**Folding camera quadcopter with satellite positioning**

**Who and why**
- Hobby flyers and travellers want aerial video from a craft that goes into a day bag.
- We mould plastics for small electronics and assemble them ourselves. Volume: 50,000 a year.

**Flight**
- Take-off mass 400 g, with battery and camera.
- 7.4 V supply, 60 W mean draw, 0.4 h in the air.
- Full thrust at least 1.5 times the weight, for wind.
- Holds its position outdoors without the pilot's help.
- Lights at all four corners, for flying at dusk.

**Size**
- Within 500 x 400 mm with the rotors turning.
- Folded by hand, without tools, to 210 x 130 mm in plan, and as low as the rest allows.
- It must stay open in flight and stay folded in the bag.

**Camera**
- The picture stays level while the craft leans 25° forward or sideways.
- In hover the view can be aimed from the horizon to straight down.
- Rotor vibration must not reach the picture.
- On flat ground, 15 mm stays free under the camera, however it hangs.

**Use**
- Dry weather, 0 to 35 °C, full sun.
- A hard landing puts 20 N upward on any one rotor, or on whatever the craft stands on there.
- The battery is changed without tools and charges from a USB Micro-B lead.
- A microSD card (11 x 15 x 1 mm) is changed without opening the craft.
- It works with our 2.4 GHz handset, and sends video to a phone over 5 GHz Wi-Fi.

**Our shop**
- A moulding tool can carry at most three side slides.
- The final line has screwdrivers and jigs; nothing can be soldered once it is in the body.

**Design reasoning**

**What the brief comes down to**

Hover is the long load: 60 W for 0.4 h is 24 Wh. Wind is the peak load: 1.5 times the weight. A hard landing puts 20 N at the end of an arm, so its hinge is the critical joint. Folding and the 400 g pull against all of these.

**1. Propellers of 160 mm**

The rotors stand at x ±132, y -76 and x ±141, y 108. Front and rear axes are 184 mm apart, which leaves 24 mm between the blade tips. Open, the craft covers 442 x 344 mm.

Each rotor takes about 13 mN·m at 6,450 rpm in hover, or 8.8 W, so four take 35 W. A 127 mm propeller would need about 26% more (ideal hover power goes with 1/diameter). Those 9 W are over a third of the 25 W that the 60 W leave for motor losses and electronics.

Each propeller has two blades on pivots 7.5 mm from the axis. They open by spin and fold along the arm.

**2. Direct-drive motors**

At 1,600 rpm/V a motor gives 6 mN·m per ampere. The estimated full speed is 8,500 rpm, at 22 mN·m and about 750 g of total thrust; the 5 A limit allows 28 mN·m. That speed needs 5.3 V of back-EMF plus 3.7 A x 0.5 ohm, or 7.2 V. Full thrust is therefore there only on a well-charged pack. Four motors at 5 A draw 20 A, under the pack's 25 A cut-off.

**3. Leaning fold axes**

Fixed arms miss the folded size by far. The front arms fold back and the rear arms forward, so the rear rotors must pass the front arms.

- *Upright axes.* A rear rotor's top is at z 58 and the front arm's underside at z 34. Raising the front arms by 24 mm puts their tops above the roof; the rear pods can't go down instead, as they clear the ground by only 2 mm.
- *Leaning axes, chosen.* The front axes lean 9° forward and the rear ones 11°. Folding lifts the front pods about 24 mm and sinks the rear ones about 29 mm.

The price is height: the folded craft is about 94 mm tall. The rear arms must fold first.

**4. Hinges with a ball detent**

A knuckle turns on a 3.95 mm steel pin between two lugs of the hull. A spring presses a 4 mm ball into a notch for the open arm and another for the folded one.

The lean means that thrust works to fold the front arms: 1.84 N x 96 mm x sin 9° is 0.028 N·m. Motor reaction adds up to 0.028, and air drag brings the estimate to 0.08 N·m. The front spring gives about 20 N (5.4 N/mm x 3.8 mm). On the notch's flank that holds 20 x tan 35° x 7.9 mm = 0.11 N·m before friction. Thrust presses the rear arms on to their stops, so their springs are shorter.

In front, 0.11 is only 1.4 times 0.08 N·m, and an arm that folds in the air drops the craft on whoever is below. Each front arm needs a catch that locks it open and is released by hand, sized for the 0.34 N·m of a hard landing; it adds some mass and a movement to the folding. Still to be worked out are its place, clear of the folding arm and its wires, and its seat in the hull: at the knuckle's rim, 6.5 mm from the axis, 0.34 N·m is 52 N. The catches aren't in the model yet, and hold up its release.

The wires pass round the pin inside the knuckle. Folding winds on about 10 mm, which loops in the hull supply.

**5. Two legs, not four**

Two legs under the front pods keep the camera off the ground; two feet under the belly's tail carry the rest. Rear legs down to the same ground would be 25 mm long and hang under the pods that sink, adding 25 mm to the folded height. The craft stands about 6.5° nose up.

**6. A two-axis gimbal on soft dampers**

The craft itself turns to pan. A third motor of about 5 g would only add to the mass. Roll runs ±30° and pitch from 30° up to 100° down, both on direct motors with hollow shafts for the camera's leads.

The gimbal, about 28 g, stands on four hollow silicone balls of about 0.44 N/mm each. It bounces at √(1760/0.028)/2π = 40 Hz, while the rotors turn at 107 to 142 Hz. Stops in the roof, 1 mm above the mount, keep a push from pulling the dampers out.

**7. Battery from the tail**

Two 3,500 mAh cells hold 25.9 Wh. The pack slides in along the body and latches on two flank buttons. A door in the belly would take the place of the heat spreader. The case leaves 1.6 mm above the cells for swelling.

**8. Heat, compass and wiring**

The video module sheds 2 W through a thermal pad into an aluminium plate, 39 x 104.5 mm, bare behind the belly's grille. The estimate is a 40 K rise in still air. That is too hot to touch on a 35 °C day, so the module has a temperature sensor beside its chip. With the rotors at rest, the main board switches the module off at 55 °C, which a fingertip stands for a few seconds on bare metal. The module closes its recording first, so that the film on the card is kept. Starting the rotors switches it on again.

The compass sits in the nose's right corner, about 38 mm from the roll motor's centre. The GPS antenna lies under the roof at the tail.

Each arm's motor and lamp wires end in one five-way plug; the front arms also carry an aerial's lead to the video module. The main board's signal plugs have four, five or six ways by supply voltage, so a swapped lead does no harm.

**Making**

- *Body shells, nose band, tray, arm covers, buttons, camera shells:* moulded ABS, the outer ones UV-stabilised, with 1.2 mm general walls. The hull uses two slides, one a side for lugs and ball bores; the battery door is open at the top and needs none.
- *Arms, legs, hubs, blades:* moulded PA6-GF30, for stiffness in thin sections.
- *Gimbal mount, yoke and caps:* PC-ABS. *Battery case:* flame-retardant PC-ABS, welded ultrasonically.
- *Windows, lamp lenses, faceplate:* PC.
- *Hinge pins:* cold-headed steel. Their holes lean against the mould's opening, so they are drilled or milled afterwards in the hull and arms.
- *Springs* are coiled, *spreader and GPS shield* stamped, *dampers* pressed from silicone. The *cell insulator* is die-cut foam, and the *main, gimbal and lamp boards* are reflowed before assembly.
- *Bought:* motors, cells, camera, GPS, compass, flow camera, video module, bearings, connectors, screws.

**Assembly**

1. Build the arms at the bench: motor, lens, lamp board, wires, leg, cover.
2. Fit flow camera, video board and battery contacts in the hull.
3. Insert springs and balls, slide in the arms and press the pins. Screws keep the rear pins; the nose band will cover the front ones.
4. Screw down tray and nose band, then the main board; plug in battery leads and arms.
5. Plug in the camera's lead with the gimbal held above the nose, then set the gimbal on its dampers.
6. Close the roof with ten screws from below, then add thermal pad and belly cover.
7. Fit the propellers and slide in the pack.

For service, the belly cover comes off first, by four screws, as it hides six of the roof's ten. Two screws open an arm.

**Check against the brief**

| Target | Verdict |
|---|---|
| 400 g | Missed: about 428 g, before the catches. Question to the buyer: is that acceptable? Taking 28 g from the 124 g of cells would leave 20 Wh, or 0.33 h |
| 0.4 h at 60 W, 7.4 V | 25.9 Wh / 60 W = 0.43 h on nominal capacity, with little reserve; to be tested, as 24 Wh is 93% of the pack. If less can be drawn, it needs larger cells, which add mass |
| Thrust 1.5 x weight | About 750 / 428 = 1.75 on a well-charged pack; to be tested |
| Holds position | GPS, compass and flow camera fitted; to be tested |
| Corner lights | Met: one lamp in each arm |
| 500 x 400 mm open | Met: 442 x 344 mm |
| 210 x 130 mm folded | Met: about 185 x 115 mm, but 94 mm high |
| Stays open and folded | Missed in front until the catches are in: 0.11 against 0.08 N·m is too little to keep an arm open in flight. The rest is to be tested |
| Level at 25° lean | Travel is enough, 30° up and 30° to each side; the levelling itself is to be tested |
| Horizon to straight down | Met: to 100° down |
| Vibration | 40 Hz against 107 Hz and up; to be tested |
| 15 mm under camera | Met: about 18 mm with the gimbal limp |
| 20 N at a rotor or leg | Missed in front until the catches are in. To be tested at the rear: the rear pin's short seat sees about 33 MPa (2,260 N·mm / 10.1 mm over 3.95 x 1.7 mm), close to ABS's yield, and the press fit already strains that wall by 0.05 / 3.9 = 1.3%. The upper lug needs a deeper seat, to be sized before release. A front arm clicks out of its notch, as 20 N x 110 mm x sin 9° is 0.34 N·m toward folding, three times the 0.11 that holds it. The front legs and the belly's rear feet have no sum yet: their bending under 20 N is to be worked out |
| 0 to 35 °C, dry, sun | To be tested, with the spreader's temperature against the sensor's. Left on, the video module would bring the spreader to about 75 °C on a hot day in still air, which can burn a fingertip through the grille and heats the cells above. The cut-off at 55 °C prevents that at the cost of the picture and the flow camera on the ground. With a 40 K rise it comes on any day above about 15 °C, if the craft stands long enough; the buyer has yet to say whether the picture may go off then |
| Battery, USB, microSD | Battery and USB met: two buttons, a port in the pack. The card's slot in the left flank lies close under the front hinge; finger access is to be tested |
| 2.4 GHz handset, 5 GHz video | Radios fitted; to be tested |
| Three slides, no soldering in the body | Met: the top shell needs the most, three, for two button windows and the tail's openings; in the body every lead plugs in |

Other weak spots: the rear pods clear a flat floor by only 2 mm, so they will touch grass. The camera hangs limp without power. Nothing is sealed against rain.

design.py (build123d, millimetres) builds the pieces and their assembly, and ends with product, the parts list, where each made piece names the folder of its shop programs. Its other words: bodies: what moves as one, the first standing still; joins: how the copies of a body hold; joints: a tree, each at 0 in the pose drawn; stops: copies that meet at the end of a range; followers: pushed along until they touch; springs: their two ends; cables: drawn only; order: each copy with the way it comes from, and how far; show: about six seconds of the product at work; yearly: how many are made in a year; spec: the ratings, loads, sizes and flows of such a product; drives: what moves each axis; tools: tool points with their payload; balances: it walks, flies, swims or balances. Part 1 of 4:

FILE: design.py
"""Folding GPS camera quadcopter with a two-axis gimbal. The nose points to -y; +x is the craft's left side."""
from functools import cache
from math import cos, hypot, radians, sin, tan

from build123d import *


# Mouldings and their screws
WALL, FLANK_WALL, RIB = 1.2, 1.3, 1.0
DRAFT, PIN_DRAFT, SHUT_OFF = 1.0, 0.6, 3.2  # the last on the edges of openings, where the mould's halves shut on each other
CORNER_R, ROOT_R = 0.6, 0.4  # inside corners between walls, and the roots of ribs and bosses
PLAY = 0.1
BOSS, PILOT, SCREW_HOLE = 4.2, 1.35, 1.9  # 1.7 mm thread-forming screws
HEAD_WELL, WELL_DEPTH, WELL_FLOOR, WELL_BOSS = 3.6, 1.5, 1.0, 5.6

# Roof: a flat top that rises to the tail, a facet on each side, and a channel that fades out
ROOF_Z, ROOF_RISE = 65.3, 0.012
CREASE_X, CREASE_SLANT, FACET_FALL = 19.7, -0.012, 0.27
CHANNEL_HALF, CHANNEL_NOSE, CHANNEL_CORNER, CHANNEL_FLOOR, CHANNEL_SLOPE = 15.8, -62.5, 10, 62.5, 45
CHANNEL_FADE = (22, 54)

# Body
SEAM, HULL_BOTTOM, BELLY_BOTTOM = 50.5, 26.5, 24.2
FLOOR = HULL_BOTTOM + WALL
FLANK, NECK_Y, NECK_Z, TAIL_Y, TAIL_CORNER_Y, TAIL_CORNER, TAIL_BOW = 26.7, -10, 59, 87.8, 85.4, 7, 120
RIM = [(0, -88.8), (11, -88.2), (20.5, -86.3), (27, -82.6), (32, -76.8), (35.2, -70.5), (39, -60), (43, -45), (46, -29.5)]
BAND_FOOT = [(0, -83.7), (10, -83.3), (18, -82.2), (24, -79.4), (28.6, -74.5), (31.4, -68.5), (34.2, -59), (37.4, -45), (40.3, -30.5)]
VENT_X, VENT_TOP, VENT_PITCH, VENT_SLOT, VENTS = (2.4, 20.3), 59.9, 2, 0.9, 4
WINDOW_X, WINDOW_Z = (23.4, 30.2), (55, 59.4)
WINDOW_AT, WINDOW_FACING = (26.3, -80.5, 57.2), (0.64, -0.71, -0.29)
PROW = [(-43.5, HULL_BOTTOM), (-46, 38), (-53, SEAM)]  # the hull's hollow front, as (y, z)
GIMBAL_NOTCH, GIMBAL_NOTCH_Y, CHIN_Y, WIRE_WELL_Y = 11, -44.5, -55, -30
COLUMN_X, COLUMN_YS = 23.25, (-3, 36, 77.5)  # shell screws
CHIN_SCREWS, CHIN_BOSS_TOP = [(31, -49.5), (31, -23.5)], 54
BAND_SCREW_Y, TRAY_SCREW_YS, BELLY_SCREW_YS, SHELL_TAB_YS = -43.5, (8, 47), (-19, 56), (17, 27)
BELLY_HALF, BELLY_Y = 26.4, (-44, 82)
FOOT_X, FOOT_YS, FOOT_SIZE, FOOT_Z = 15.2, (-36.7, 73), (4.8, 10.6), 18
GRILLE_XS, GRILLE_YS, GRILLE_SLOT = (-15.2, -7.6, 0, 7.6, 15.2), (-9, 20, 49), (6.2, 27)  # the belly's grille over the heat spreader
FLANK_CREASE = (58.4, 0.2)  # height and depth of the line from the neck to the pad
EXHAUST_X, EXHAUST_ZS = (7, 17), (54, 56.5, 59)

# Battery, its release buttons and the power button
PACK_HALF, PACK_FRONT, PACK_Z, PACK_WALL, PACK_SKIN = 20, -13.5, (FLOOR + PLAY, 49), WALL, 1.0
PACK_SPLIT = sum(PACK_Z) / 2
CELL, CELL_Y = (36.5, 86, 8.8), 37.7  # 3,500 mAh pouch cells, with 1.6 mm free above them to swell by 9%
CELL_FLOOR, TAB_X, CUSHION, INSULATOR_T = PACK_Z[0] + PACK_SKIN, 9, (30, 4, 2), 2  # foam at its free thickness
WELD_STEP, WELD_RIDGE, WELD_FILM = (0.54, 0.7), 0.28, 0.14  # the base is drawn as welded, its ridge spread into a film
HOOK_HALF, HOOK_Y, HOOK_Z, FINGER_Y = 10, 84, 22.4, 67  # the finger hook under the pack's tail, and the notch ahead of it
CONTACT_Y, CONTACT_HALF, BLADE_PITCH = -15, 12, 2.5
PARTITION_Y, PROTECTION_Y, CHARGE_LAMP_XS, USB_X = -7, 82, (6, 9, 12, 15), -8
PAD_Y, PAD_Z, PAD_SIZE, PAD_PROUD, PAD_TRAVEL, PAD_RIBS = 57, 58.6, (28, 5.2), 0.6, 1.5, 5
COLLAR_X, PAD_FLANGE_X, STEM_D, STEM_END = 24.3, (23, 24.2), 2.9, 5.9  # the deep window and the stem that guide the pad
TOOTH_X, TOOTH_WIDTH, BARB_X, BARB_TOP = (17.4, 18.6), 5, (17.6, 19.7), 50.3
SHELF_FLARE, SPRING_WAY = 9, 5.2  # the tooth's shelf grows toward the flange, and cradles the spring
TOOTH_WEB, TOOTH_WEB_ZS = 2.4, (BARB_TOP + 0.5, 53.6)  # its thickness, and its lower edge at the tooth and at the flange
PAD_SPRING, PAD_SPRING_SEAT = dict(wire=0.45, outer=4.2, active_coils=9, free_length=18.5, fitted_length=12.5), 10.5  # 5 N
BUTTON_D, BUTTON_Z, BUTTON_SEAT, BUTTON_GAP, SWITCH_TRAVEL = 5, 55.7, TAIL_Y - WALL - 0.7, 0.3, 0.3

# Boards and modules
TRAY_HALF, TRAY_Y, TRAY_TOP, RAIL_X = 20.8, (-18.5, 83), SEAM + WALL, 14.5
BOARD_Z, BOARD_T, BOARD_HALF, BOARD_Y, BOARD_TONGUE, BOARD_END = 53.7, 1.0, 20, (-22, 52), 5.5, 82
BOARD_TOP = BOARD_Z + BOARD_T
BOARD_SCREWS, BOARD_POST, GROMMET_HOLE, GROMMET_D, GROMMET_LIP = [(16, 1.5), (16, 28.5)], 3.2, 4.2, 5.4, 0.7
POST_TOP = BOARD_TOP + GROMMET_LIP - PLAY
ARM_SOCKET, ARM_SOCKET_X, ARM_PITCH, POWER_PAD = (14, 6, 2), 11.3, 2, (1.8, -19.2)
# Sockets as (x, y, ways): each supply voltage has its own number of ways, so that no lead fits a socket that would harm it
SOCKETS = {"gimbal": (16.8, 9, 6), "video": (-16.8, 8.5, 5), "compass": (16.8, 22, 4), "GPS": (-16.8, 22, 4)}
SOCKET_PITCH = 1
XT30, XT30_PITCH, XT30_REACH = (10.2, 5.2), 5, (9.4, 16.4)
SWITCH_Y = 80
GPS_Y, GPS_Z, GPS_SCREW_X, SHIELD_T = 72.5, 58.2, 12.3, 0.3
# The compass lies along the nose's right corner, away from the gimbal's motors
COMPASS_AT, COMPASS_Z, COMPASS_TURN, COMPASS_SIZE, COMPASS_SCREW_X, COMPASS_PEG_X = (-23, -75), 59.2, -40, (13, 9, 0.8), 3.5, -4.5
VIDEO_X, VIDEO_Y, VIDEO_Z, VIDEO_SIZE, VIDEO_SCREWS = 4.5, -31.4, 30.5, (40, 19, 1), [(7.9, -24.6), (-7.5, -38.4)]
VIDEO_CHIP, CHIP_AT, HEAT_PAD_T, ANTENNA_PORT = (9, 12, 2.2), (-10.8, -29.6), 2, (13, -24.4)
CARD_HOLDER, CARD_SLOT = (14, 14, 1.8), (11.6, 1.3)  # push-push, for a microSD card of 11 x 15 x 1
# The spreader lies bare behind the belly's grille: the video module's 2 W raise it by about 40 K in still air
SPREADER_HALF, SPREADER_Y, SPREADER_T, SPREADER_PEGS = 19.5, (-40, 64.5), 0.61, [(0, -38), (0, 5.5)]
FLOW_Y, FLOW_SIZE, FLOW_HEIGHT, FLOW_LENS = -30, 9, 2.6, 6

KNUCKLE_R, KNUCKLE_BOSS, KNUCKLE_OVER, WIRE_WINDOW = 6.5, 6.5, 2.8, 2.7
PIN_D, PIN_BORE, PIN_SEAT, LUG_PLAY = 3.95, 4, 3.9, 0.12
LUG_PAD, KEEPER_X = (8.6, 4.4), -4
# The detent is a steel ball in a bore; it beds 0.01 mm into the knuckle, of the 0.7 mm by which it drops in
BALL_D, BALL_BORE, NOTCH_DEPTH, NOTCH_FLANK = 4, 4.1, 1.1, 55
GUIDE_X, GUIDE_HALF, SPRING_TIP_X = (20.2, 28.9), 2.95, 26.6
# Flight presses the rear arms on to their stops, but works to fold the front ones, whose springs are longer and press harder
DETENT_SPRING = dict(wire=0.6, outer=3.8, active_coils=3.5, free_length=6.5, fitted_length=5.2)
FRONT_DETENT_SPRING = dict(DETENT_SPRING, active_coils=7.5, free_length=11.5, fitted_length=7.7)
DUCT, DUCT_RIB, STOP_REACH, EAR = (1.3, 5), 1.8, 2.2, (7, 9.4)
BUNDLE_OFFSET, WIRE_PITCH, COMB_AT, TIE = 3, 0.85, 37, (1.8, 0.6)
BLOCK_X, BLOCK_PLAN, BLOCK_TOP, BLOCK_BOTTOM = 43.4, (50, 57.4, 76.7, 77.7), (43.3, 44.7), (29.1, 32)

# Arms. Rows are (distance from the pivot, front, back, bottom, top); None follows the knuckle's face.
# "swing" is the sense of folding about z on the left side; "pin" is where the pivot's head and tip lie along the axis, from the detent; "lamp" is (from, to, side of the arm).
ARMS = {
    "front": dict(pivot=(36, -31, 44.6), lean=9, under=7.2, heading=-25, length=106, pod=30, swing=1, fold=113.6, window=118, pin=(5.5, -11.5), head=4.8, lamp=(50, 75, -1), cover=14.5, screw=46, spring=FRONT_DETENT_SPRING,
                  rows=[(0, -5.6, 3.5, None, None), (11, -6.2, 3.5, None, None), (13, -6.2, 3.5, 34.2, None), (20, -6.2, 3.6, 34.1, None), (25, -6.3, 6.8, 34, 47.6),
                        (88, -6.4, 5.2, 33.1, 47), (95, -5.8, 5.2, 30.3, 45), (97, -5.8, 5.2, 30.3, 45)]),
    "rear": dict(pivot=(36, 66.5, 38.4), lean=11, under=4.4, heading=21.5, length=113, pod=24.8, swing=-1, fold=109, window=114, pin=(-8.9, 4.8), head=5.6, lamp=(55, 80, 1), cover=14, screw=51, spring=DETENT_SPRING,
                 rows=[(0, -4.4, 5, None, None), (16, -4.4, 5.6, None, None), (23, -5.2, 6.6, 29.8, 41.6), (30, -5.2, 6.8, 29.2, 41.6),
                       (95.5, -5, 7.4, 27, 42), (102, -5, 6, 25.1, 39.8), (104, -5, 6, 25.1, 39.8)]),
}
ARM_CHAMFER = 0.6
POD_D, POD_HEIGHT, POD_DECK, POD_TURN, POD_SCREW_R, LEAD_SLOT_R = 24.6, 15.9, 8.9, 12, 7.6, 8.9
LENS_HEIGHT, LAMP_BOARD, LAMP_PEG, LAMP_PADS = 6.5, (28, 6, 0.8), 22, (13, 1.6)
LEG_ROWS = [(-30, 13.4, 15.3, 3.9), (2.5, 12.35, 16, 8.6), (13, 12.5, 15.6, 7.8)]  # (z, inner, outer, width)
TONGUE_WIDTH, TONGUE_T, CHEEK_T, ANTENNA = 6.6, 1.5, 1.2, (0.4, 2.6, 18)

# Rotor motors, from the pod's deck up
CAN_D, CAN_Z, MOTOR_BASE, MOTOR_SCREW_R = 20.2, (3, 14.2), (15.4, 2.9), 6
STATOR_D, STATOR_Z, TEETH, POLES = 15.4, (4.4, 10.4), 9, 12
SHAFT_D, MOTOR_BEARING, BEARING_ZS = 2, (2, 5, 2.5), (0, 8)
HUB_Z, HUB_T, HUB_KEY, STUD_D = 16.1, 1.5, (6, 4.4), 3.6

# Propellers. Blade rows are (distance from the pivot, chord, pitch angle, thickness).
HUB_SIZE, CAP_SIZE, CAP_T, POST_D, POST_SEAT, STOP_POST = (23.4, 15.2), (24.4, 12), 1.8, 4, 0.4, (4.6, 2.4)
BLADE_PIVOT, BLADE_ROOT, BLADE_ROOT_T, BLADE_SPAR = 7.5, 7.2, 3, 14.5
BLADE_WALL, BLADE_EDGE = 0.85, 0.3  # the section keeps the nylon's least wall up to a short bevel at the trailing edge
BLADE_ROWS = [(2.5, 5, 0, 2.2), (6, 6.4, 2, 2.2), (11.5, 14.6, 16, 1.8), (15, 15.2, 23, 1.6), (27, 13.7, 20, 1.3), (40, 12, 16.5, 1.1), (56, 9.7, 13.5, 1), (71, 7.6, 11.5, 0.9), (72.5, 5.6, 11.5, 0.9)]
BLADE_CAMBER = 0.06  # of the chord; with this camber and twist the four rotors lift 750 g at 8,500 rpm
CHORD_STATIONS = (0.015, 0.06, 0.15, 0.3, 0.5, 0.7, 0.92)
BLADE_RANGE = (-111, 111)
# Each rotor: arm, side, sense of rotation from above, and where its blades point
ROTORS = {"front left": ("front", 1, -1, 102), "front right": ("front", -1, 1, 72), "rear left": ("rear", 1, 1, 46), "rear right": ("rear", -1, -1, 130)}

# Gimbal, about the point where its axes cross
GIMBAL = (0, -69, 39.7)
CAMERA, CAMERA_CORNER, CAMERA_FRONT, CAMERA_BACK, CAMERA_TAPER = (32.2, 16.8), 2.6, -11.6, 7.4, 3.5
FACEPLATE, LENS_X, LENS_D = (28, 12.2, WALL), -7.4, 9
CAMERA_SCREW_XS, SENSOR_Y = (0.5, 8.5), (0.5, 1.3)
VESTIGE_X, VESTIGE_HOLE = sum(CAMERA_SCREW_XS) / 2, 2.6  # behind the faceplate, the hole that takes the vestige of its gate
BARREL_D, BARREL_X, YOKE_Y, YOKE_HEIGHT = 15.6, (16.7, 22), (10.7, 12.9), 10
SIDE_CAP_T, SIDE_CAP_CROWN, SIDE_CAP_X, SIDE_CAP_SCREW_Y = 1.6, 9.6, 25.3, 10
CAP_DOWEL, WIRE_WAY, WIRE_GROOVE = (9.6, -3.2, 1.4), (9, 3.2, 2.4, 3.2), 0.65
PITCH_MOTOR, ROLL_MOTOR, GIMBAL_SCREW_R, PITCH_SPIGOT = (12.4, 5.5), (15, 7), 4.7, (5.4, 4.4)
PITCH_PILOT = BARREL_D - 2 * WALL - PLAY  # the pitch motor's base is its pilot in the barrel
HOLLOW_SHAFT = (3.2, 4)  # the plugs of the camera's leads pass through it end on
IDLER, IDLER_LIP = (3, 6, 2), 0.9  # bearing MR63
# Hollow balls of 30 Shore A, 0.44 N/mm each, abreast of and behind the gimbal's centre of mass: it bounces at about 40 Hz, the rotors turn at 107 to 142
DAMPERS, DAMPER_D, DAMPER_HEIGHT, DAMPER_WALL = [(29.6, -61), (19.5, -38)], 7, 5.2, 0.5
DAMPER_NECK, DAMPER_BORE, DAMPER_HEAD = 4, 2.8, (5.8, 0.9)
MOUNT_Z, WING_Z, WING_X, MOUNT_Y = 54.7, SEAM + WALL + DAMPER_HEIGHT, 13, (-55.1, -31.2)
MOUNT_LEG_T, MOUNT_SEAT, MOUNT_STOPS, MOUNT_LIFT = 2.2, 13.6, [(23.6, -57), (18, -44)], 1
WIRE_SLEEVE = (2.2, 4.6)  # slit along one side, it grips the gimbal's wires where they leave the roll shaft
HORN_X = (6, 9.6)  # the horns stop a limp gimbal just beyond its range
# A fin on the camera's back meets a lug on the yoke just beyond the upward end of the pitch range. The lug is (y of its tip, bottom, top)
PITCH_STOP, PITCH_STOP_X, PITCH_FIN_R, PITCH_LUG, PITCH_LUG_WIDTH = -33, -9, 10.2, (8.9, 1, 2.2), 2.6
MOUNT_LEG_Y = GIMBAL[1] + YOKE_Y[1] + ROLL_MOTOR[1]
GIMBAL_BOARD, GIMBAL_BOARD_Y, GIMBAL_BOARD_Z, GIMBAL_BOARD_SCREWS = (25, 24, 0.8), -42.5, 56.7, [(9, -9), (-9, 9)]
GIMBAL_LEAD, GIMBAL_SOCKETS = (9.6, 10.2), {"pitch": (-3.2, 9.8, 3), "sensor": (3.7, 9.8, 4), "roll": (0, -9.8, 3)}  # (x, y, ways)
ROLL_RANGE, PITCH_RANGE = (-30, 30), (-30, 100)


# ---------------------------------------------------------------- features

AXES = {"x": (Plane.YZ, 1), "y": (Plane.XZ, -1), "z": (Plane.XY, 1)}
CUT, KEEP = Mode.SUBTRACT, Mode.INTERSECT


def slope(degrees):
    return tan(radians(degrees))


def polar(r, degrees):
    return r * cos(radians(degrees)), r * sin(radians(degrees))


def span(u0, u1, v0, v1, r=0):
    """The corners of a rectangle between two pairs of limits."""
    return [(u0, v0, r), (u1, v0, r), (u1, v1, r), (u0, v1, r)]


def around(u, v, width, height, r=0):
    return span(u - width / 2, u + width / 2, v - height / 2, v + height / 2, r)


def symmetric(half):
    """An outline from its half on the plus side."""
    return [*half, *((-p[0], *p[1:]) for p in reversed(half) if p[0])]


def profile(corners, inset=0):
    """A face from corners (u, v) or (u, v, radius), with its outline moved in by inset."""
    turning = sum(a[0] * b[1] - a[1] * b[0] for a, b in zip(corners, corners[1:] + corners[:1]))
    corners, marks = corners if turning > 0 else corners[::-1], []
    for before, here, after in zip(corners[-1:] + corners[:-1], corners, corners[1:] + corners[:1]):
        into, out = ((Vector(q[:2]) - Vector(p[:2])).normalized() for p, q in ((before, here), (here, after)))
        at = Vector(here[:2]) + Vector(-into.Y - out.Y, into.X + out.X) * (inset / (1 + into.dot(out)))
        if len(here) > 2 and here[2]:
            r = max(here[2] - inset * (1 if into.cross(out).Z > 0 else -1), 0.15)
            reach = r * slope(into.get_angle(out) / 2)
            marks.append((at - into * reach, at + (out - into).normalized() * (hypot(r, reach) - r), at + out * reach))
        else:
            marks.append((at,))
    edges = []
    for here, after in zip(marks, marks[1:] + marks[:1]):
        if len(here) > 1:
            edges.append(Edge.make_three_point_arc(*here))
        edges.append(Edge.make_line(here[-1], after[0]))
    return Face(Wire(edges))


def flat_sided(lofted):
    """A loft whose flat sides are true planes."""
    def true_face(face):
        corners = [Vector(v) for v in face.vertices()]
        normal = face.normal_at()
        flat = face.geom_type == GeomType.BSPLINE and len(corners) == 4 and all(abs((c - face.center()).dot(normal)) < 1e-7 for c in corners)
        return Face(Wire([Edge.make_line(e @ 0, e @ 1) for e in face.edges()])) if flat else face

    return Solid(Shell([true_face(face) for face in lofted.faces()]))


def prism(corners, start, end, draft=0, axis="z"):
    """A sketch at start, extruded to end; it narrows by the draft on its way."""
    plane, way = AXES[axis]
    first = plane.offset(way * start) * profile(corners)
    if not draft:
        return Solid.extrude(first, plane.z_dir * (way * (end - start)))
    last = plane.offset(way * end) * profile(corners, abs(end - start) * slope(draft))
    return flat_sided(Solid.make_loft([first.outer_wire(), last.outer_wire()], ruled=True))


def peg(u, v, start, end, d, draft=0, axis="z"):
    """A round feature of diameter d at start, which narrows by the draft toward end."""
    plane, way = AXES[axis]
    height = abs(end - start)
    base = Plane(plane.from_local_coords((u, v, way * start)), z_dir=plane.z_dir * (way * (end - start)))
    return Solid.make_cone(d / 2, d / 2 - height * slope(draft), height, base) if draft else Solid.make_cylinder(d / 2, height, base)


def box(x0, x1, y0, y1, z0, z1):
    return Solid.make_box(abs(x1 - x0), abs(y1 - y0), abs(z1 - z0), Plane((min(x0, x1), min(y0, y1), min(z0, z1))))


def turned(corners):
    """A profile of (radius, z) revolved about z."""
    with BuildPart() as feature:
        with BuildSketch(Plane.XZ):
            add(profile(corners))
        revolve(axis=Axis.Z)
    return feature.solid()


def ruled(sections):
    """A loft with straight sides through sections, each a list of points."""
    return flat_sided(Solid.make_loft([Wire.make_polygon(s) for s in sections], ruled=True))


def at_level(edges, level, axis=Axis.Z):
    """The edges that lie flat at one level."""
    return edges.filter_by(lambda edge: all(abs((edge @ share).dot(axis.direction) - level) < 0.001 for share in (0, 0.4, 1)))


def sharp_edges(part, inside=True):
    """Where two faces meet at 40 degrees or more: in the inside corners, or on the outside ones."""
    faces = {}
    for face in part.faces():
        for edge in face.edges():
            faces.setdefault(edge, []).append(face)
    normals = {edge: [face.normal_at(edge @ 0.5) for face in pair] for edge, pair in faces.items() if len(pair) == 2}
    return ShapeList(edge for edge, (a, b) in normals.items() if a.get_angle(b) >= 40 and part.is_inside(edge @ 0.5 + (a - b) * 0.01) == inside)


def rounded_room(d, start, end):
    """A round pocket from start, with a fillet at its floor."""
    with BuildPart() as room:
        add(peg(0, 0, start, end, d, DRAFT))
        fillet(at_level(room.edges(), end), CORNER_R)
    return room.solid()


def both(*features):
    """Features of the left side, with their mirror images."""
    return [f for feature in features for f in (feature, feature.mirror(Plane.YZ))]


def other_hand(piece, plane=Plane.XZ):
    with BuildPart() as mirrored:
        add(piece)
        mirror(about=plane, mode=Mode.REPLACE)
    return mirrored.part


# ---------------------------------------------------------------- the body's skin

def roof_height(x, y):
    return ROOF_Z + ROOF_RISE * y - FACET_FALL * max(0, abs(x) - CREASE_X - CREASE_SLANT * y)


@cache
def under_roof(depth):
    """All that lies more than depth under the roof's three planes."""
    room = box(-70, 70, -110, 110, 30, 80).split(Plane((0, 0, ROOF_Z - depth), z_dir=(0, -ROOF_RISE, 1)), Keep.BOTTOM)
    for side in (1, -1):
        facet = Plane((side * CREASE_X, 0, ROOF_Z - depth), z_dir=(side * FACET_FALL, -ROOF_RISE - FACET_FALL * CREASE_SLANT, 1))
        room = room.split(facet, Keep.BOTTOM)
    return room


@cache
def channel(depth):
    """The roof's channel, sunk by depth."""
    half, nose, (start, end), floor = CHANNEL_HALF + depth / 2, CHANNEL_NOSE - depth / 2, CHANNEL_FADE, CHANNEL_FLOOR - depth
    mouth = ROOF_Z + 1.2 - depth
    with BuildPart() as groove:
        with BuildSketch(Plane.YZ):
            with BuildLine():
                Spline((start, floor), (end, mouth - 0.3), tangents=[(1, 0), (1, 0.1)])
                Polyline((end, mouth - 0.3), (end, 70), (nose - 5, 70), (nose - 5, floor), (start, floor))
            make_face()
        extrude(amount=half + 5, both=True)
        add(prism(symmetric([(half, nose, CHANNEL_CORNER), (half, end + 15)]), mouth, floor - 0.5, CHANNEL_SLOPE), mode=KEEP)
        if not depth:
            fillet(groove.faces().filter_by(lambda face: face.normal_at().Z < -0.9).edges().filter_by(lambda e: e.center().Y < start - 1 or abs(e.center().X) > half - 4), CORNER_R)
    return groove.part


def body_plan(inset, front, half=FLANK):
    """Flanks and tail from above."""
    return symmetric([(half - inset, front), (half - inset, TAIL_CORNER_Y - inset, TAIL_CORNER - inset), (0, TAIL_Y - inset, TAIL_BOW)])


def nose_wire(points, z):
    """The nose and shoulders from above: a curve through all points but the last two, then straight to the neck."""
    curve = [(x, y, z) for x, y in points[:-2]]
    curve = [(-x, y, z) for x, y, z in curve[:0:-1]] + curve
    back = [curve[-1], *((x, y, z) for x, y in points[-2:]), *((-x, y, z) for x, y in points[:-3:-1]), curve[0]]
    steps = [hypot(b[0] - a[0], b[1] - a[1]) for a, b in zip(RIM, RIM[1:])]
    run = [sum(steps[:k]) for k in range(len(RIM))]
    return Wire([Edge.make_spline(curve, parameters=[-r for r in run[:0:-1]] + run), *(Edge.make_line(a, b) for a, b in zip(back, back[1:]))])


def inward(points, inset):
    """An open outline that starts on the centre line, moved inward."""
    path = [Vector(-points[1][0], points[1][1]), *map(Vector, points), Vector(points[-1]) * 2 - Vector(points[-2])]
    moved = []
    for a, b, c in zip(path, path[1:], path[2:]):
        n, m = (Vector(-d.Y, d.X).normalized() for d in (b - a, c - b))
        p = b + (n + m) * (inset / (1 + n.dot(m)))
        moved.append((p.X, p.Y))
    return moved


@cache
def band_body(inset):
    """The nose band's face, which leans out from its foot to the roof's rim; inset gives the room inside it."""
    foot, rim, levels = [*BAND_FOOT, (FLANK, NECK_Y - 0.5)], [*RIM, (FLANK, NECK_Y)], []
    for z in (SEAM - 1, ROOF_Z):
        shares = [(z - SEAM) / (roof_height(*r) - WALL - SEAM) for r in rim]
        points = inward([(f[0] + (r[0] - f[0]) * s, f[1] + (r[1] - f[1]) * s) for f, r, s in zip(foot, rim, shares)], inset)
        levels.append(nose_wire([*points, (FLANK - 4 - inset, NECK_Y + 5)], z))
    return Solid.make_loft(levels, ruled=True)


def ahead_of_neck(gap=0):
    """All in front of the seam between the nose band and the top shell's flanks; the seam leans a little"""
    low, high = ((NECK_Y - gap + (NECK_Z - z) * slope(SHUT_OFF), z) for z in (40, 75))
    return prism([(-120, 40), low, high, (-120, 75)], -80, 80, axis="x")


def shell_room(inset=WALL):
    with BuildPart() as room:
        add([prism(body_plan(inset, NECK_Y - 5), SEAM, 70, DRAFT), ahead_of_neck()])
        add(under_roof(inset), mode=KEEP)
        add(channel(inset), mode=CUT)
    return room.part


def wall_boss(y, start, end, width=BOSS):
    """A screw boss that is joined to the flank over its whole width."""
    inner = COLUMN_X - width / 2
    return prism([(inner, y - width / 2, width / 2 - 0.3), (FLANK, y - width / 2), (FLANK, y + width / 2), (inner, y + width / 2, width / 2 - 0.3)], start, end, PIN_DRAFT)


def pad_window(start=COLLAR_X - 1, end=FLANK + 2):
    return prism(around(PAD_Y, PAD_Z, PAD_SIZE[0] + 0.5, PAD_SIZE[1] + 0.4, 0.7), start, end, axis="x")


def flank_crease():
    """Ahead of the pad the flank steps in a little."""
    z, depth = FLANK_CREASE
    x = FLANK - (z - SEAM) * slope(DRAFT)
    step = [(x + 0.3, z - 0.3), (x - depth, z + depth), (x - depth - 8 * slope(DRAFT), z + depth + 8), (x + 0.3, z + depth + 8)]
    return prism(step, NECK_Y + 1, PAD_Y - PAD_SIZE[0] / 2 + 1, axis="y")


def tail_openings(start=TAIL_Y - 4, end=TAIL_Y + 2):
    slots = [prism(span(*EXHAUST_X, z - 0.6, z + 0.6, 0.4), start, end, axis="y") for z in EXHAUST_ZS]
    return [peg(0, BUTTON_Z, start, end, BUTTON_D + 0.4, axis="y"), *both(*slots)]


def at_compass(x=0, y=0, z=0):
    return Pos(*COMPASS_AT, COMPASS_Z) * Rot(0, 0, COMPASS_TURN) * Pos(x, y, z)


@cache
def make_top_shell():
    top = ROOF_Z + 2
    compass_screw, compass_peg = (tuple(at_compass(x).position)[:2] for x in (COMPASS_SCREW_X, COMPASS_PEG_X))
    with BuildPart() as inside:
        add(both(*(wall_boss(y, top, SEAM, BOSS + 0.3) for y in COLUMN_YS)))
        add(both(*(peg(x, y, top, CHIN_BOSS_TOP, BOSS + 0.2, PIN_DRAFT) for x, y in CHIN_SCREWS), peg(GPS_SCREW_X, GPS_Y, top, GPS_Z + 1, BOSS, PIN_DRAFT)))
        add([peg(*at, top, COMPASS_Z + COMPASS_SIZE[2], d, PIN_DRAFT) for at, d in ((compass_screw, BOSS), (compass_peg, 2.8))])
        add(peg(*compass_peg, COMPASS_Z + 1, COMPASS_Z - 0.3, 1.4))
        # for each release button a fork that seats the spring and guides the stem, and a collar that deepens the window
        fork = prism(span(PAD_SPRING_SEAT - 1.6, PAD_SPRING_SEAT, PAD_Y - 3.2, PAD_Y + 3.2), top, PAD_Z - 2.2, PIN_DRAFT)
        slot = prism(around(PAD_SPRING_SEAT, PAD_Y, 5, STEM_D + 0.2), PAD_Z - 2.3, PAD_Z + STEM_D / 2 + PLAY, PIN_DRAFT)
        add(both(fork.cut(slot), prism(span(COLLAR_X - PLAY, FLANK, PAD_Y - PAD_SIZE[0] / 2 - 1.8, PAD_Y + PAD_SIZE[0] / 2 + 1.8), top, PAD_Z - 4.2, PIN_DRAFT)))
        # stops over the gimbal mount, so that a push on the camera can't pull the dampers out
        add(both(*(peg(x, y, top, WING_Z + WALL + MOUNT_LIFT, 2.2, PIN_DRAFT) for x, y in MOUNT_STOPS)))
        add(both(*(prism(span(FLANK - 2.9, FLANK, y - 0.8, y + 0.8), top, SEAM, PIN_DRAFT) for y in SHELL_TAB_YS)))
        add(under_roof(WALL / 2), mode=KEEP)
        add(channel(WALL / 2), mode=CUT)
        add(prism(body_plan(WALL / 2, NECK_Y - 5), SEAM - 1, 70, DRAFT).fuse(ahead_of_neck(2)), mode=KEEP)
    with BuildPart() as shell:
        extrude(Face(nose_wire([*RIM, (FLANK, NECK_Y), (FLANK - 2, NECK_Y + 2)], SEAM + 3)), amount=top - SEAM, dir=(0, 0, 1))
        add(under_roof(WALL).cut(channel(WALL)), mode=CUT)
        add(prism(body_plan(0, NECK_Y - 3), SEAM, 70, DRAFT))
        add(under_roof(0), mode=KEEP)
        add(channel(0), mode=CUT)
        add(shell_room(), mode=CUT)
        add(inside.part)
        # the corners along roof and flanks are rounded, but not the seats of the nose band, the compass and the buttons' stems
        corners = sharp_edges(shell.solid()).filter_by(lambda e: abs(e.center().Y - NECK_Y) > 1 and (e.center().Z > PAD_Z + 2 or e.length > 5 or abs(e.center().X) > COLLAR_X))
        fillet(corners.filter_by(lambda e: not e.is_closed), CORNER_R)
        fillet(sharp_edges(shell.solid()).filter_by(lambda e: e.is_closed and e.length > 5), ROOT_R)
        # tabs that locate the shell between the hull's flanks
        add(both(*(prism(span(FLANK - 2.7, FLANK - FLANK_WALL - PLAY, y - 0.6, y + 0.6), SEAM, SEAM - 1.6) for y in SHELL_TAB_YS)))
        add(both(*(peg(COLUMN_X, y, SEAM, SEAM + 10, PILOT + 0.05, PIN_DRAFT) for y in COLUMN_YS), *(peg(x, y, CHIN_BOSS_TOP, roof_height(x, y) - WALL, PILOT) for x, y in CHIN_SCREWS)), mode=CUT)
        add([peg(x, y, COMPASS_Z - 0.1, roof_height(x, y) - RIB, PILOT) for x, y in ((GPS_SCREW_X, GPS_Y), (-GPS_SCREW_X, GPS_Y), compass_screw)], mode=CUT)
        add([*both(pad_window(), flank_crease()), *tail_openings()], mode=CUT)
    return shell.part


def window_way(gap=0):
    """The tapered opening of a corner window."""
    return prism(span(WINDOW_X[0] + gap, WINDOW_X[1] - gap, WINDOW_Z[0] + gap, WINDOW_Z[1] - gap, 0.6), -86, -72, DRAFT, "y")


def nose_openings(front=-92):
    vents = [prism(around(sum(VENT_X) / 2, VENT_TOP - k * VENT_PITCH, VENT_X[1] - VENT_X[0], VENT_SLOT, 0.3), front, -79, axis="y") for k in range(VENTS)]
    return both(*vents, window_way())


def chin_wells():
    """Wells for the heads of the screws that go up into the top shell."""
    return both(*(peg(x, y, SEAM - 1, CHIN_BOSS_TOP - WELL_FLOOR, HEAD_WELL + 0.1, PIN_DRAFT) for x, y in CHIN_SCREWS))


def chin_opening():
    half = [(FLANK - 0.5, -95), (FLANK - 0.5, CHIN_Y, 2), (GIMBAL_NOTCH, CHIN_Y, 1), (GIMBAL_NOTCH, WIRE_WELL_Y, 1), (TRAY_HALF + 0.4, WIRE_WELL_Y, 1), (TRAY_HALF + 0.4, 5)]
    return prism(symmetric(half), SEAM - 0.5, SEAM + 2)


def make_nose_band():
    with BuildPart() as room:
        add([box(-60, 60, -100, 0, SEAM + WALL, 70), chin_opening()])
        add(band_body(WALL + 0.3), mode=KEEP)
        # upright lands behind the openings, so that no louvre ends in a feather edge
        for (x0, x1), z in [(VENT_X, VENT_TOP - k * VENT_PITCH + VENT_SLOT / 2) for k in range(VENTS)] + [(WINDOW_X, WINDOW_Z[1])]:
            land = extrude(section(band_body(WALL + 0.3), Plane.XY.offset(z + 0.4), mode=Mode.PRIVATE), amount=0.7, dir=(0, 0, -1), mode=Mode.PRIVATE)
            add(both(land.intersect(box(x0 - 0.3, x1 + 0.3, -95, -70, SEAM, ROOF_Z)).solid()))
        add(both(*(peg(x, y, SEAM, CHIN_BOSS_TOP, WELL_BOSS + 0.2, PIN_DRAFT) for x, y in CHIN_SCREWS)), mode=CUT)
    with BuildPart() as band:
        add(band_body(0.1))
        add(under_roof(WALL), mode=KEEP)
        add(ahead_of_neck(PLAY), mode=KEEP)
        split(bisect_by=Plane.XY.offset(SEAM))
        add(room.part, mode=CUT)
        add([*nose_openings(), *chin_wells()], mode=CUT)
        front = band.faces().filter_by(GeomType.BSPLINE).sort_by(lambda face: face.bounding_box().min.Y)[0]
        chamfer([edge for mouth in front.inner_wires() for edge in mouth.edges()], 0.2)
        holes = [(x, y, SCREW_HOLE) for x, y in [*CHIN_SCREWS, (COLUMN_X, BAND_SCREW_Y)]] + [(x, y, DAMPER_NECK) for x, y in DAMPERS]
        add(both(*(peg(x, y, SEAM - 1, CHIN_BOSS_TOP if (x, y) in CHIN_SCREWS else SEAM + WALL, d) for x, y, d in holes)), mode=CUT)
    return band.part


def window_plane(depth=0):
    return Plane(WINDOW_AT, z_dir=WINDOW_FACING).offset(-depth)


def make_left_window():
    with BuildPart() as pane:
        add(window_way(0.03))
        split(bisect_by=window_plane(), keep=Keep.BOTTOM)
        split(bisect_by=window_plane(WALL), keep=Keep.TOP)
    return pane.part


def make_right_window():
    return other_hand(make_left_window(), Plane.YZ)


# ---------------------------------------------------------------- hull and fold hinges

def hinge_place(arm):
    """The left fold's frame: its origin is where the detent meets the axis."""
    return Pos(arm["pivot"]) * Rot(arm["lean"], 0, 0)


def hinge_level(arm, y, w):
    """The height at y of the plane that lies w along the fold's axis."""
    return arm["pivot"][2] + w / cos(radians(arm["lean"])) + (y - arm["pivot"][1]) * slope(arm["lean"])


def duct_y(arm, offset):
    """A place across the wire duct, which lies on the side that the arm folds away from."""
    return arm["pivot"][1] - arm["swing"] * offset


def fork_gap(arm, front, back):
    """The gap between two lugs, open to the side."""
    reach = BLOCK_X + 1 - arm["pivot"][0]
    low, high = -arm["under"] - LUG_PLAY - reach * slope(PIN_DRAFT), KNUCKLE_OVER + LUG_PLAY + reach * slope(PIN_DRAFT)
    corners = [(front, hinge_level(arm, front, low)), (back, hinge_level(arm, back, low)), (back, hinge_level(arm, back, high)), (front, hinge_level(arm, front, high))]
    return prism(corners, BLOCK_X + 1, FLANK - 2, PIN_DRAFT, "x")


def duct_ribs(arm):
    """Two ribs on the lower lug, between which the wires run into the knuckle."""
    ribs = []
    for near, far, reach in ((DUCT[0] - WALL, DUCT[0] + 0.35, KNUCKLE_R - 1.4), (DUCT[1], EAR[0] + 0.3, STOP_REACH)):
        ys = duct_y(arm, near), duct_y(arm, far)
        corners = [(y, hinge_level(arm, y, -arm["under"] + w)) for y, w in ((ys[0], -1), (ys[1], -1), (ys[1], DUCT_RIB), (ys[0], DUCT_RIB))]
        ribs.append(prism(corners, FLANK - 1, arm["pivot"][0] - reach, PIN_DRAFT, "x"))
    return ribs


def ball_guide(arm):
    """Outside the flank, the pillar between the lugs that carries the ball's bore up to the knuckle."""
    _, y, z = arm["pivot"]
    foot = hinge_level(arm, y - GUIDE_HALF, -arm["under"] - 0.8)
    return [prism(span(y - GUIDE_HALF, y + GUIDE_HALF, low, z + KNUCKLE_OVER + 1.2), FLANK - 1, GUIDE_X[1] - back, PIN_DRAFT, "x") for low, back in ((foot, 0.6), (z - 2.8, 0))]


def lug_pad(arm):
    """Under the lower lug, the pad that lengthens the pin's seat."""
    (x, y, _), (width, depth) = arm["pivot"], LUG_PAD
    pad = prism(span(-width / 2, width / 2, -arm["under"] - depth - PLAY, -arm["under"] - 1.5, 1), FLANK - 1 - x, width / 2, PIN_DRAFT, "x")
    return hinge_place(arm) * pad


def detent_seat(arm):
    """The x of the bore's floor, on which the detent's spring stands."""
    return SPRING_TIP_X - arm["spring"]["fitted_length"]


def hinge_openings(arm):
    """The ball's bore and the wire duct through the flank."""
    ys = duct_y(arm, GUIDE_HALF), duct_y(arm, DUCT[1])
    corners = [(y, hinge_level(arm, y, w)) for y, w in ((ys[0], -arm["under"]), (ys[1], -arm["under"]), (ys[1], KNUCKLE_OVER - 0.4), (ys[0], KNUCKLE_OVER - 0.4))]
    return [peg(*arm["pivot"][1:], detent_seat(arm), GUIDE_X[1] + 1, BALL_BORE, axis="x"), prism(corners, FLANK - 2.2, FLANK + 0.5, axis="x")]


def card_slot(start=FLANK - 2, end=FLANK + 1):
    """In the left flank, under the front arm's root"""
    return prism(around(VIDEO_Y, VIDEO_Z - CARD_HOLDER[2] / 2, *CARD_SLOT, 0.3), start, end, axis="x")


def pin_place(arm):
    """The top of the pivot pin's head; z runs toward its tip."""
    head, tip = arm["pin"]
    return hinge_place(arm) * Pos(0, 0, head) * Rot(180 * (tip < head), 0, 0)


def pin_length(arm):
    return round(abs(arm["pin"][1] - arm["pin"][0]), 1)


def pin_seat(arm):
    """As (mouth, diameter, depth, countersink). The front seat goes through both lugs; the rear one is blind, with a flat bottom."""
    return pin_place(arm), PIN_SEAT, pin_length(arm) + (0.6 if arm["swing"] > 0 else 0.05), arm["head"]


def keeper_pilot():
    return pin_place(ARMS["rear"]) * Pos(KEEPER_X, 0, 0), PILOT, LUG_PAD[1] + 0.6, PILOT


def drilled(mouth, d, depth, sink):
    over = 0.9 * (sink > d)
    return mouth * turned([(0, -0.9), (sink / 2 + over, -0.9), *([(d / 2, (sink - d) / 2)] if over else []), (d / 2, depth), (0, depth)])


def rear_stops():
    """Inside the forked block: a wedge that backs the open arm and a rib that the folded arm lies against"""
    arm = ARMS["rear"]
    y, back, hinge = arm["pivot"][1], BLOCK_PLAN[2] - 0.6, hinge_place(arm)
    near, far = ((arm_frame(arm) * Pos(u, arm_row(arm, u)[1])).position for u in (6.4, 9.9))
    wedge = prism([(FLANK - 1, near.Y - 0.15), (near.X, near.Y), (far.X, far.Y), (far.X, back), (FLANK - 1, back)], BLOCK_BOTTOM[1] + 0.6, BLOCK_TOP[1] - 0.8)
    rib = prism(span(y - 13, y - 10.4, BLOCK_BOTTOM[1] - 1.2, BLOCK_TOP[0] - 0.8), FLANK - 1, FLANK + 7, PIN_DRAFT, "x")
    folded = hinge * Rot(0, 0, arm["swing"] * arm["fold"]) * hinge.inverse() * arm_frame(arm)
    side = Plane((0, arm["rows"][0][1], arm["pivot"][2] - arm["under"]), z_dir=(0, -1, slope(DRAFT)))
    return [wedge, rib.split(Plane(folded * side.location), Keep.TOP)]


def hinge_lugs():
    front, rear = ARMS["front"], ARMS["rear"]
    (x, y, _), root = front["pivot"], FLANK - 1
    with BuildPart() as lugs:
        # front: one lug under the shoulder, and one under the arm's root that carries the pin's other end
        under = [(v, hinge_level(front, v, -front["under"] - 3)) for v in (y - 10, y + 10)]
        add(prism([*under, (y + 10, SEAM + 1), (y - 10, SEAM + 1)], root, BLOCK_X, PIN_DRAFT, "x"))
        add(prism([(root, y - EAR[1] - 0.2), (x - STOP_REACH, y - EAR[1]), (x + 4.4, y - 3.6, 4), (x + 4.4, y + 4.4, 3.5), (root, y + 6.5)], 20, SEAM), mode=KEEP)
        add(fork_gap(front, y - 12, y + 12), mode=CUT)
        # the buttress that stops the open arm's ear
        add(prism(span(y - EAR[1] - 0.05, y - EAR[0] + 0.1, hinge_level(front, y - EAR[0], -front["under"] - 1.5), SEAM - 1), root, x - STOP_REACH, PIN_DRAFT, "x"))
    a, b, c, d = BLOCK_PLAN
    with BuildPart() as block:
        # rear: the forked block, with a wall behind the arm and a post at the flank
        add(prism([(a - 1, BLOCK_BOTTOM[0]), (d + 1, BLOCK_BOTTOM[1]), (d + 1, BLOCK_TOP[1]), (a - 1, BLOCK_TOP[0])], root, BLOCK_X + 1, PIN_DRAFT, "x"))
        add(prism([(root, a), (BLOCK_X, b, 1), (BLOCK_X, c, 0.6), (root, d)], 20, SEAM), mode=KEEP)
        chamfer(block.edges().filter_by(lambda e: e.center().X > FLANK and e.length > 0.5 and (e.center().Z > BLOCK_TOP[0] - 0.6 or e.center().Z < BLOCK_BOTTOM[1] + 0.5) and abs(e.tangent_at(0.5).Z) < 0.5), 0.4)
        add(fork_gap(rear, a + 2.4, c - 1.3), mode=CUT)
        add(prism(span(a - 1, b + 6, hinge_level(rear, b, 0), hinge_level(rear, b + 4, KNUCKLE_OVER + 0.4)), BLOCK_X + 1, FLANK + 1.3, PIN_DRAFT, "x"), mode=CUT)
        add(prism(span(a - 1, a + 3, hinge_level(rear, a + 2.4, -rear["under"] - 0.2), hinge_level(rear, b, 1)), BLOCK_X + 1, FLANK + 1.3, PIN_DRAFT, "x"), mode=CUT)
        add(rear_stops())
    return both(*lugs.solids(), *block.solids(), *(f for arm in (front, rear) for f in (*duct_ribs(arm), *ball_guide(arm), lug_pad(arm))))


@cache
def hull_body(inset):
    """The hull's skin, or the room inside it."""
    with BuildPart() as prow:
        with BuildSketch(Plane.YZ):
            with BuildLine():
                arc = ThreePointArc(*((y + inset * 1.2, z + lift) for (y, z), lift in zip(PROW, (-0.3, 0, 0.3))))
                Polyline(arc @ 1, (-70, SEAM + 1), (-70, HULL_BOTTOM - 1), arc @ 0)
            make_face()
        extrude(amount=FLANK + 1, both=True)
    with BuildPart() as skin:
        add(prism(body_plan(inset * FLANK_WALL / WALL, -60), SEAM, HULL_BOTTOM + inset, DRAFT))
        add(prow.part, mode=CUT)
        if not inset:
            fillet(skin.edges().filter_by(lambda e: abs(e.center().X) > FLANK - 2 and e.center().Y < PROW[0][0] + 1 and e.length > 20), 1.2)
    return skin.part


def hull_mouths(end=TAIL_Y + 3):
    """The battery's door in the tail, and the notch in which the roll motor hangs."""
    return [prism(span(-PACK_HALF - 0.5, PACK_HALF + 0.5, TAIL_Y - 6, end), SEAM, FLOOR, PIN_DRAFT),
            prism(span(-GIMBAL_NOTCH, GIMBAL_NOTCH, -60, GIMBAL_NOTCH_Y + 3, 1), SEAM, 31, DRAFT)]


def under_detent(arm, inner, outer, gap=0):
    """The room under a detent's block, from inner to outer. Its open sides lean, for the core that rises through the floor"""
    _, y, z = arm["pivot"]
    top, sections = z - GUIDE_HALF, []
    for level in (HULL_BOTTOM - 1, top):
        lean, draft = (top - level) * slope(SHUT_OFF), (level - HULL_BOTTOM) * slope(PIN_DRAFT)
        sections.append([(u, v, level) for u, v, _ in span(inner - lean, outer - draft, y - GUIDE_HALF - gap - lean, y + GUIDE_HALF + gap + lean)])
    return ruled(sections)

def hull_wells():
    """What is cored from below: the wells of the shell screws, the tray's bosses, the belly screws' pilots and the room under the detents."""
    wells = [peg(COLUMN_X, y, HULL_BOTTOM - 1, SEAM - WALL, HEAD_WELL + 0.25, PIN_DRAFT) for y in COLUMN_YS]
    wells += [peg(COLUMN_X, y, HULL_BOTTOM - 1, SEAM - 10.5, 2, PIN_DRAFT) for y in TRAY_SCREW_YS]
    wells += [under_detent(arm, detent_seat(arm) - WALL - PLAY, FLANK - 1.9, 2 * PLAY) for arm in ARMS.values()]
    return both(*wells, *(peg(COLUMN_X - 0.6, y, HULL_BOTTOM - 1, FLOOR + 3.8, PILOT) for y in BELLY_SCREW_YS))


def finger_notch(start, end, gap=0.6):
    return prism(span(-HOOK_HALF - gap, HOOK_HALF + gap, FINGER_Y - gap, TAIL_Y + 8, 3 + gap), start, end)


@cache
def hull_blank():
    base = HULL_BOTTOM + WALL / 2
    with BuildPart() as room:
        add(hull_body(WALL))
        add(both(*(wall_boss(y, base, SEAM, 6.2) for y in COLUMN_YS), *(wall_boss(y, base, SEAM, BOSS + 0.2) for y in (*TRAY_SCREW_YS, BAND_SCREW_Y))), mode=CUT)
        add(both(*(wall_boss(y, base, FLOOR + 5.2, BOSS + 0.6) for y in BELLY_SCREW_YS)), mode=CUT)
        add([peg(x, y, base, VIDEO_Z, BOSS - 0.3, PIN_DRAFT) for x, y in VIDEO_SCREWS], mode=CUT)
        fillet(sharp_edges(room.solid(), inside=False).filter_by(lambda e: e.center().Z < SEAM - PLAY), CORNER_R)
    with BuildPart() as inside:
        # the blocks that hold the detents' bores, and at the rear a wall that keeps the rising wires off the pack
        for arm in ARMS.values():
            _, y, z = arm["pivot"]
            lean = (z - base) * slope(PIN_DRAFT)
            add(both(prism(span(detent_seat(arm) - WALL - lean + PLAY, FLANK, y - GUIDE_HALF - lean, y + GUIDE_HALF + lean), base, z + GUIDE_HALF, PIN_DRAFT)))
        add(both(*(under_detent(arm, FLANK - 3, FLANK, 1.5 * PLAY) for arm in ARMS.values())))
        add(both(prism(span(GUIDE_X[0], GUIDE_X[0] + 1.4, ARMS["rear"]["pivot"][1] + 2, COLUMN_YS[2] - 1), base, SEAM - 1, PIN_DRAFT)))
        # slotted posts for the battery contacts, and the flow camera's nest
        x, y = CONTACT_HALF, CONTACT_Y
        add(both(prism([(x - 1.6, y - 2.8), (x + 0.2, y - 2.8), (x + 0.2, y - 5.2), (x + 1.7, y - 5.2), (x + 1.7, PACK_FRONT), (x - 1.6, PACK_FRONT), (x - 1.6, y + 0.05), (x + 0.1, y + 0.05), (x + 0.1, y - 1.25), (x - 1.6, y - 1.25)], base, PACK_SPLIT + 2, PIN_DRAFT)))
        add(prism(around(0, FLOW_Y, FLOW_SIZE + 2.6, FLOW_SIZE + 2.6, 1), base, FLOOR + 2))
        add(hull_body(WALL / 2), mode=KEEP)
    with BuildPart() as hull:
        add(hull_body(0))
        add(hinge_lugs())
        add(room.part, mode=CUT)
        add(hull_mouths(), mode=CUT)
        add(inside.part)
        add([*hull_wells(), finger_notch(HULL_BOTTOM - 1, FLOOR), prism(around(0, FLOW_Y, FLOW_SIZE + 0.2, FLOW_SIZE + 0.2), FLOOR, FLOOR + 3)], mode=CUT)
        add(both(*(peg(COLUMN_X, y, SEAM - 2, SEAM, SCREW_HOLE) for y in COLUMN_YS), *(peg(COLUMN_X, y, SEAM, SEAM - 9, PILOT + 0.05, PIN_DRAFT) for y in (*TRAY_SCREW_YS, BAND_SCREW_Y))), mode=CUT)
        add([*(peg(x, y, VIDEO_Z, FLOOR - 0.6, PILOT) for x, y in VIDEO_SCREWS), peg(0, FLOW_Y, HULL_BOTTOM - 1, FLOOR, FLOW_LENS + 0.3), card_slot()], mode=CUT)
        add(prism(around(*CHIP_AT, VIDEO_CHIP[0] + 0.6, VIDEO_CHIP[1] + 0.6, 0.5), HULL_BOTTOM - 1, FLOOR + 2), mode=CUT)
        add(both(*(opening for arm in ARMS.values() for opening in hinge_openings(arm))), mode=CUT)
    return hull.part


def make_hull():
    with BuildPart() as hull:
        add(hull_blank())
        for hole in (*map(pin_seat, ARMS.values()), keeper_pilot()):
            add(both(drilled(*hole)), mode=CUT)
    return hull.part


def make_belly_cover():
    plan = lambda inset: span(-BELLY_HALF + inset, BELLY_HALF - inset, BELLY_Y[0] + inset, BELLY_Y[1] - inset, 3 - inset)
    with BuildPart() as cover:
        add(prism(plan(0), HULL_BOTTOM, BELLY_BOTTOM, 3))
        fillet(cover.edges().group_by(Axis.Z)[0], 1.4)
        add(prism(plan(WALL), HULL_BOTTOM, BELLY_BOTTOM + WALL, 20), mode=CUT)
        add(both(*(prism(around(FOOT_X, y, *FOOT_SIZE, 1), BELLY_BOTTOM + 0.1, FOOT_Z, 4) for y in FOOT_YS)))
        add(both(*(prism(around(FOOT_X, y, FOOT_SIZE[0] - 2.3, FOOT_SIZE[1] - 2.3, 0.6), BELLY_BOTTOM + WALL, FOOT_Z + WALL, 4) for y in FOOT_YS)), mode=CUT)
        add(both(*(prism(span(COLUMN_X - 2.8, BELLY_HALF - 1, y - 2.2, y + 2.2), BELLY_BOTTOM + 0.8, HULL_BOTTOM) for y in BELLY_SCREW_YS)))
        add(both(*(peg(COLUMN_X - 0.6, y, BELLY_BOTTOM, HULL_BOTTOM, SCREW_HOLE) for y in BELLY_SCREW_YS)), mode=CUT)
        # spigots that locate it in the wells of the middle shell screws
        add(both(peg(COLUMN_X, COLUMN_YS[1], BELLY_BOTTOM + 0.8, HULL_BOTTOM + 1.2, HEAD_WELL + 0.1, 3)))
        add(both(peg(COLUMN_X, COLUMN_YS[1], HULL_BOTTOM + 1.2, BELLY_BOTTOM + WALL, 1.2)), mode=CUT)
        # ribs and pegs that hold the heat spreader against the hull
        shelf = HULL_BOTTOM - SPREADER_T
        add([prism(around(0, y, 2 * SPREADER_HALF, RIB), BELLY_BOTTOM + 0.8, shelf) for y in (FLOW_Y + 5.5, *(y + GRILLE_SLOT[1] / 2 + RIB for y in GRILLE_YS))])
        add([prism(around(CHIP_AT[0], FLOW_Y + 1, RIB, 9), BELLY_BOTTOM + 0.8, shelf), *(peg(x, y, BELLY_BOTTOM + 0.8, HULL_BOTTOM, 1.8) for x, y in SPREADER_PEGS)])
        add(finger_notch(BELLY_BOTTOM + 0.8, HULL_BOTTOM, 1.6) & prism(plan(0.6), BELLY_BOTTOM, HULL_BOTTOM))
        add([prism(around(x, y, *GRILLE_SLOT, 1.5), BELLY_BOTTOM, BELLY_BOTTOM + WALL) for x in GRILLE_XS for y in GRILLE_YS], mode=CUT)
        add([finger_notch(BELLY_BOTTOM, HULL_BOTTOM), peg(0, FLOW_Y, BELLY_BOTTOM, BELLY_BOTTOM + WALL, FLOW_LENS + 0.6)], mode=CUT)
    return cover.part


def make_battery_tray():
    with BuildPart() as tray:
        with BuildSketch(Plane.XY.offset(SEAM)):
            add(profile(span(-TRAY_HALF, TRAY_HALF, *TRAY_Y, 1.5)))
            with Locations(*((0, y) for y in TRAY_SCREW_YS)):
                RectangleRounded(2 * (FLANK - WALL - 0.15), 5.6, 1)
            with Locations((TRAY_HALF, PAD_Y), (-TRAY_HALF, PAD_Y)):
                Rectangle(2 * (TRAY_HALF - TOOTH_X[0] + PAD_TRAVEL + 0.05), TOOTH_WIDTH + 0.4, mode=CUT)
            with Locations((0, -4), (0, 16), (0, 36)):
                RectangleRounded(24, 17, 3, mode=CUT)
        extrude(amount=WALL)
        # rails that hold the pack down, the board's rest, and a rib under each release button's stem
        add(both(prism(span(RAIL_X - 0.5, RAIL_X + 0.5, PACK_FRONT, TRAY_Y[1] - 1), SEAM, PACK_Z[1] + 0.3)))
        add(prism(around(0, SWITCH_Y, 8, RIB), TRAY_TOP, BOARD_Z - PLAY))
        add(both(prism(span(STEM_END - 0.2, STEM_END + 0.9, PAD_Y - 0.4, PAD_Y + 2.4), TRAY_TOP, PAD_Z - STEM_D / 2, PIN_DRAFT)))
        # posts through the board's grommets: the screws seat on them, and their pilots are blind
        for x, y in BOARD_SCREWS:
            add(both(peg(x, y, SEAM, PACK_Z[1] + 0.3, BOSS), peg(x, y, TRAY_TOP, BOARD_Z - GROMMET_LIP, GROMMET_D - 0.6), peg(x, y, TRAY_TOP, POST_TOP, BOARD_POST, PIN_DRAFT)))
        add(both(*(peg(x, y, POST_TOP, SEAM - 0.2, PILOT + 0.05, PIN_DRAFT) for x, y in BOARD_SCREWS), *(peg(COLUMN_X, y, SEAM, TRAY_TOP, SCREW_HOLE) for y in TRAY_SCREW_YS)), mode=CUT)
    return tray.part


def hook_plan(end):
    """From above, the shelf that carries a button's tooth widens toward the flange"""
    half = [(TOOTH_X[0], TOOTH_WIDTH / 2), (TOOTH_X[1], TOOTH_WIDTH / 2), (end, TOOTH_WIDTH / 2 + (end - TOOTH_X[1]) * slope(SHELF_FLARE))]
    return [*half, *((x, -y) for x, y in half[::-1])]


def make_release_button():
    """The ribbed pad on the flank. Pressed in, its tooth slips off the pack's barb; the long stem keeps it square to its window."""
    (length, height), (back, flange) = PAD_SIZE, PAD_FLANGE_X
    foot, face, pitch = -height / 2 - 1.3, FLANK + PAD_PROUD, height / PAD_RIBS
    with BuildPart() as button:
        add(prism(span(-length / 2 - 1, length / 2 + 1, foot, height / 2 + 0.6, 0.6), back, flange, axis="x"))
        add(prism(around(0, 0, length + 0.06, height + 0.06, 0.5), flange, FLANK + 0.1, PIN_DRAFT, "x"))
        add([prism(around(k * length / 3, 0, length / 3 - 0.5, height - 0.2, 0.6), FLANK + 0.1, face, 15, "x") for k in (-1, 0, 1)])
        grooves = [pitch * (k - PAD_RIBS / 2) for k in range(1, PAD_RIBS)]
        add([prism([(face - 0.2, z), (face + 0.1, z - 0.3), (face + 0.1, z + 0.3)], -length / 2, length / 2, axis="y") for z in grooves], mode=CUT)
        add([prism(span(s * 3.4, s * (length / 2 - 1.2), -1.3, 1.3, 0.4), back, FLANK - 0.7, DRAFT, "x") for s in (1, -1)], mode=CUT)
        # the shelf that reaches inward, and the tooth that hangs from it
        tip = PACK_Z[1] + 0.15 - PAD_Z
        hook = [(flange - 0.5, foot + 0.02), (flange - 0.5, -0.2), (TOOTH_X[0], foot + 1.3), (TOOTH_X[0], tip), (TOOTH_X[1], tip), (TOOTH_X[1], foot - 0.06)]
        add(prism(hook, -TOOTH_WIDTH, TOOTH_WIDTH, axis="y") & prism(hook_plan(flange), tip, 0))
        add(peg(0, 0, back, STEM_END, SPRING_WAY, -PIN_DRAFT, "x"), mode=CUT)
        # a web that braces the tooth against the flange; the barb passes under it
        web = [(TOOTH_X[1], foot + 0.5), *((x, z - PAD_Z) for x, z in zip((TOOTH_X[1], flange), TOOTH_WEB_ZS)), (flange, foot + 0.5)]
        add(prism(web, -TOOTH_WEB, TOOTH_WEB, axis="y") & prism(span(-TOOTH_WEB / 2, TOOTH_WEB / 2, tip, 0), TOOTH_X[1], flange, PIN_DRAFT, "x"))
        add(peg(0, 0, back, STEM_END, STEM_D + 0.2, PIN_DRAFT, "x"))
    return button.part


def make_power_button():
    wall = BUTTON_SEAT
    with BuildPart() as button:
        add(peg(0, 0, wall, TAIL_Y + 0.4, BUTTON_D, axis="y"))
        fillet(button.edges().sort_by(Axis.Y)[-1], 0.5)
        add([peg(0, 0, wall - RIB, wall, BUTTON_D + 1.8, axis="y"), peg(0, 0, SWITCH_Y + 2.8 + BUTTON_GAP, wall - RIB, 1.8, axis="y")])
    return button.part


# ---------------------------------------------------------------- battery pack

def pack_plan(inset):
    half = PACK_HALF - inset
    return symmetric([(half, PACK_FRONT + inset, 2 - inset), (half, TAIL_Y - 1.8 - inset, 2 - inset), (0, TAIL_Y - inset, TAIL_BOW)])
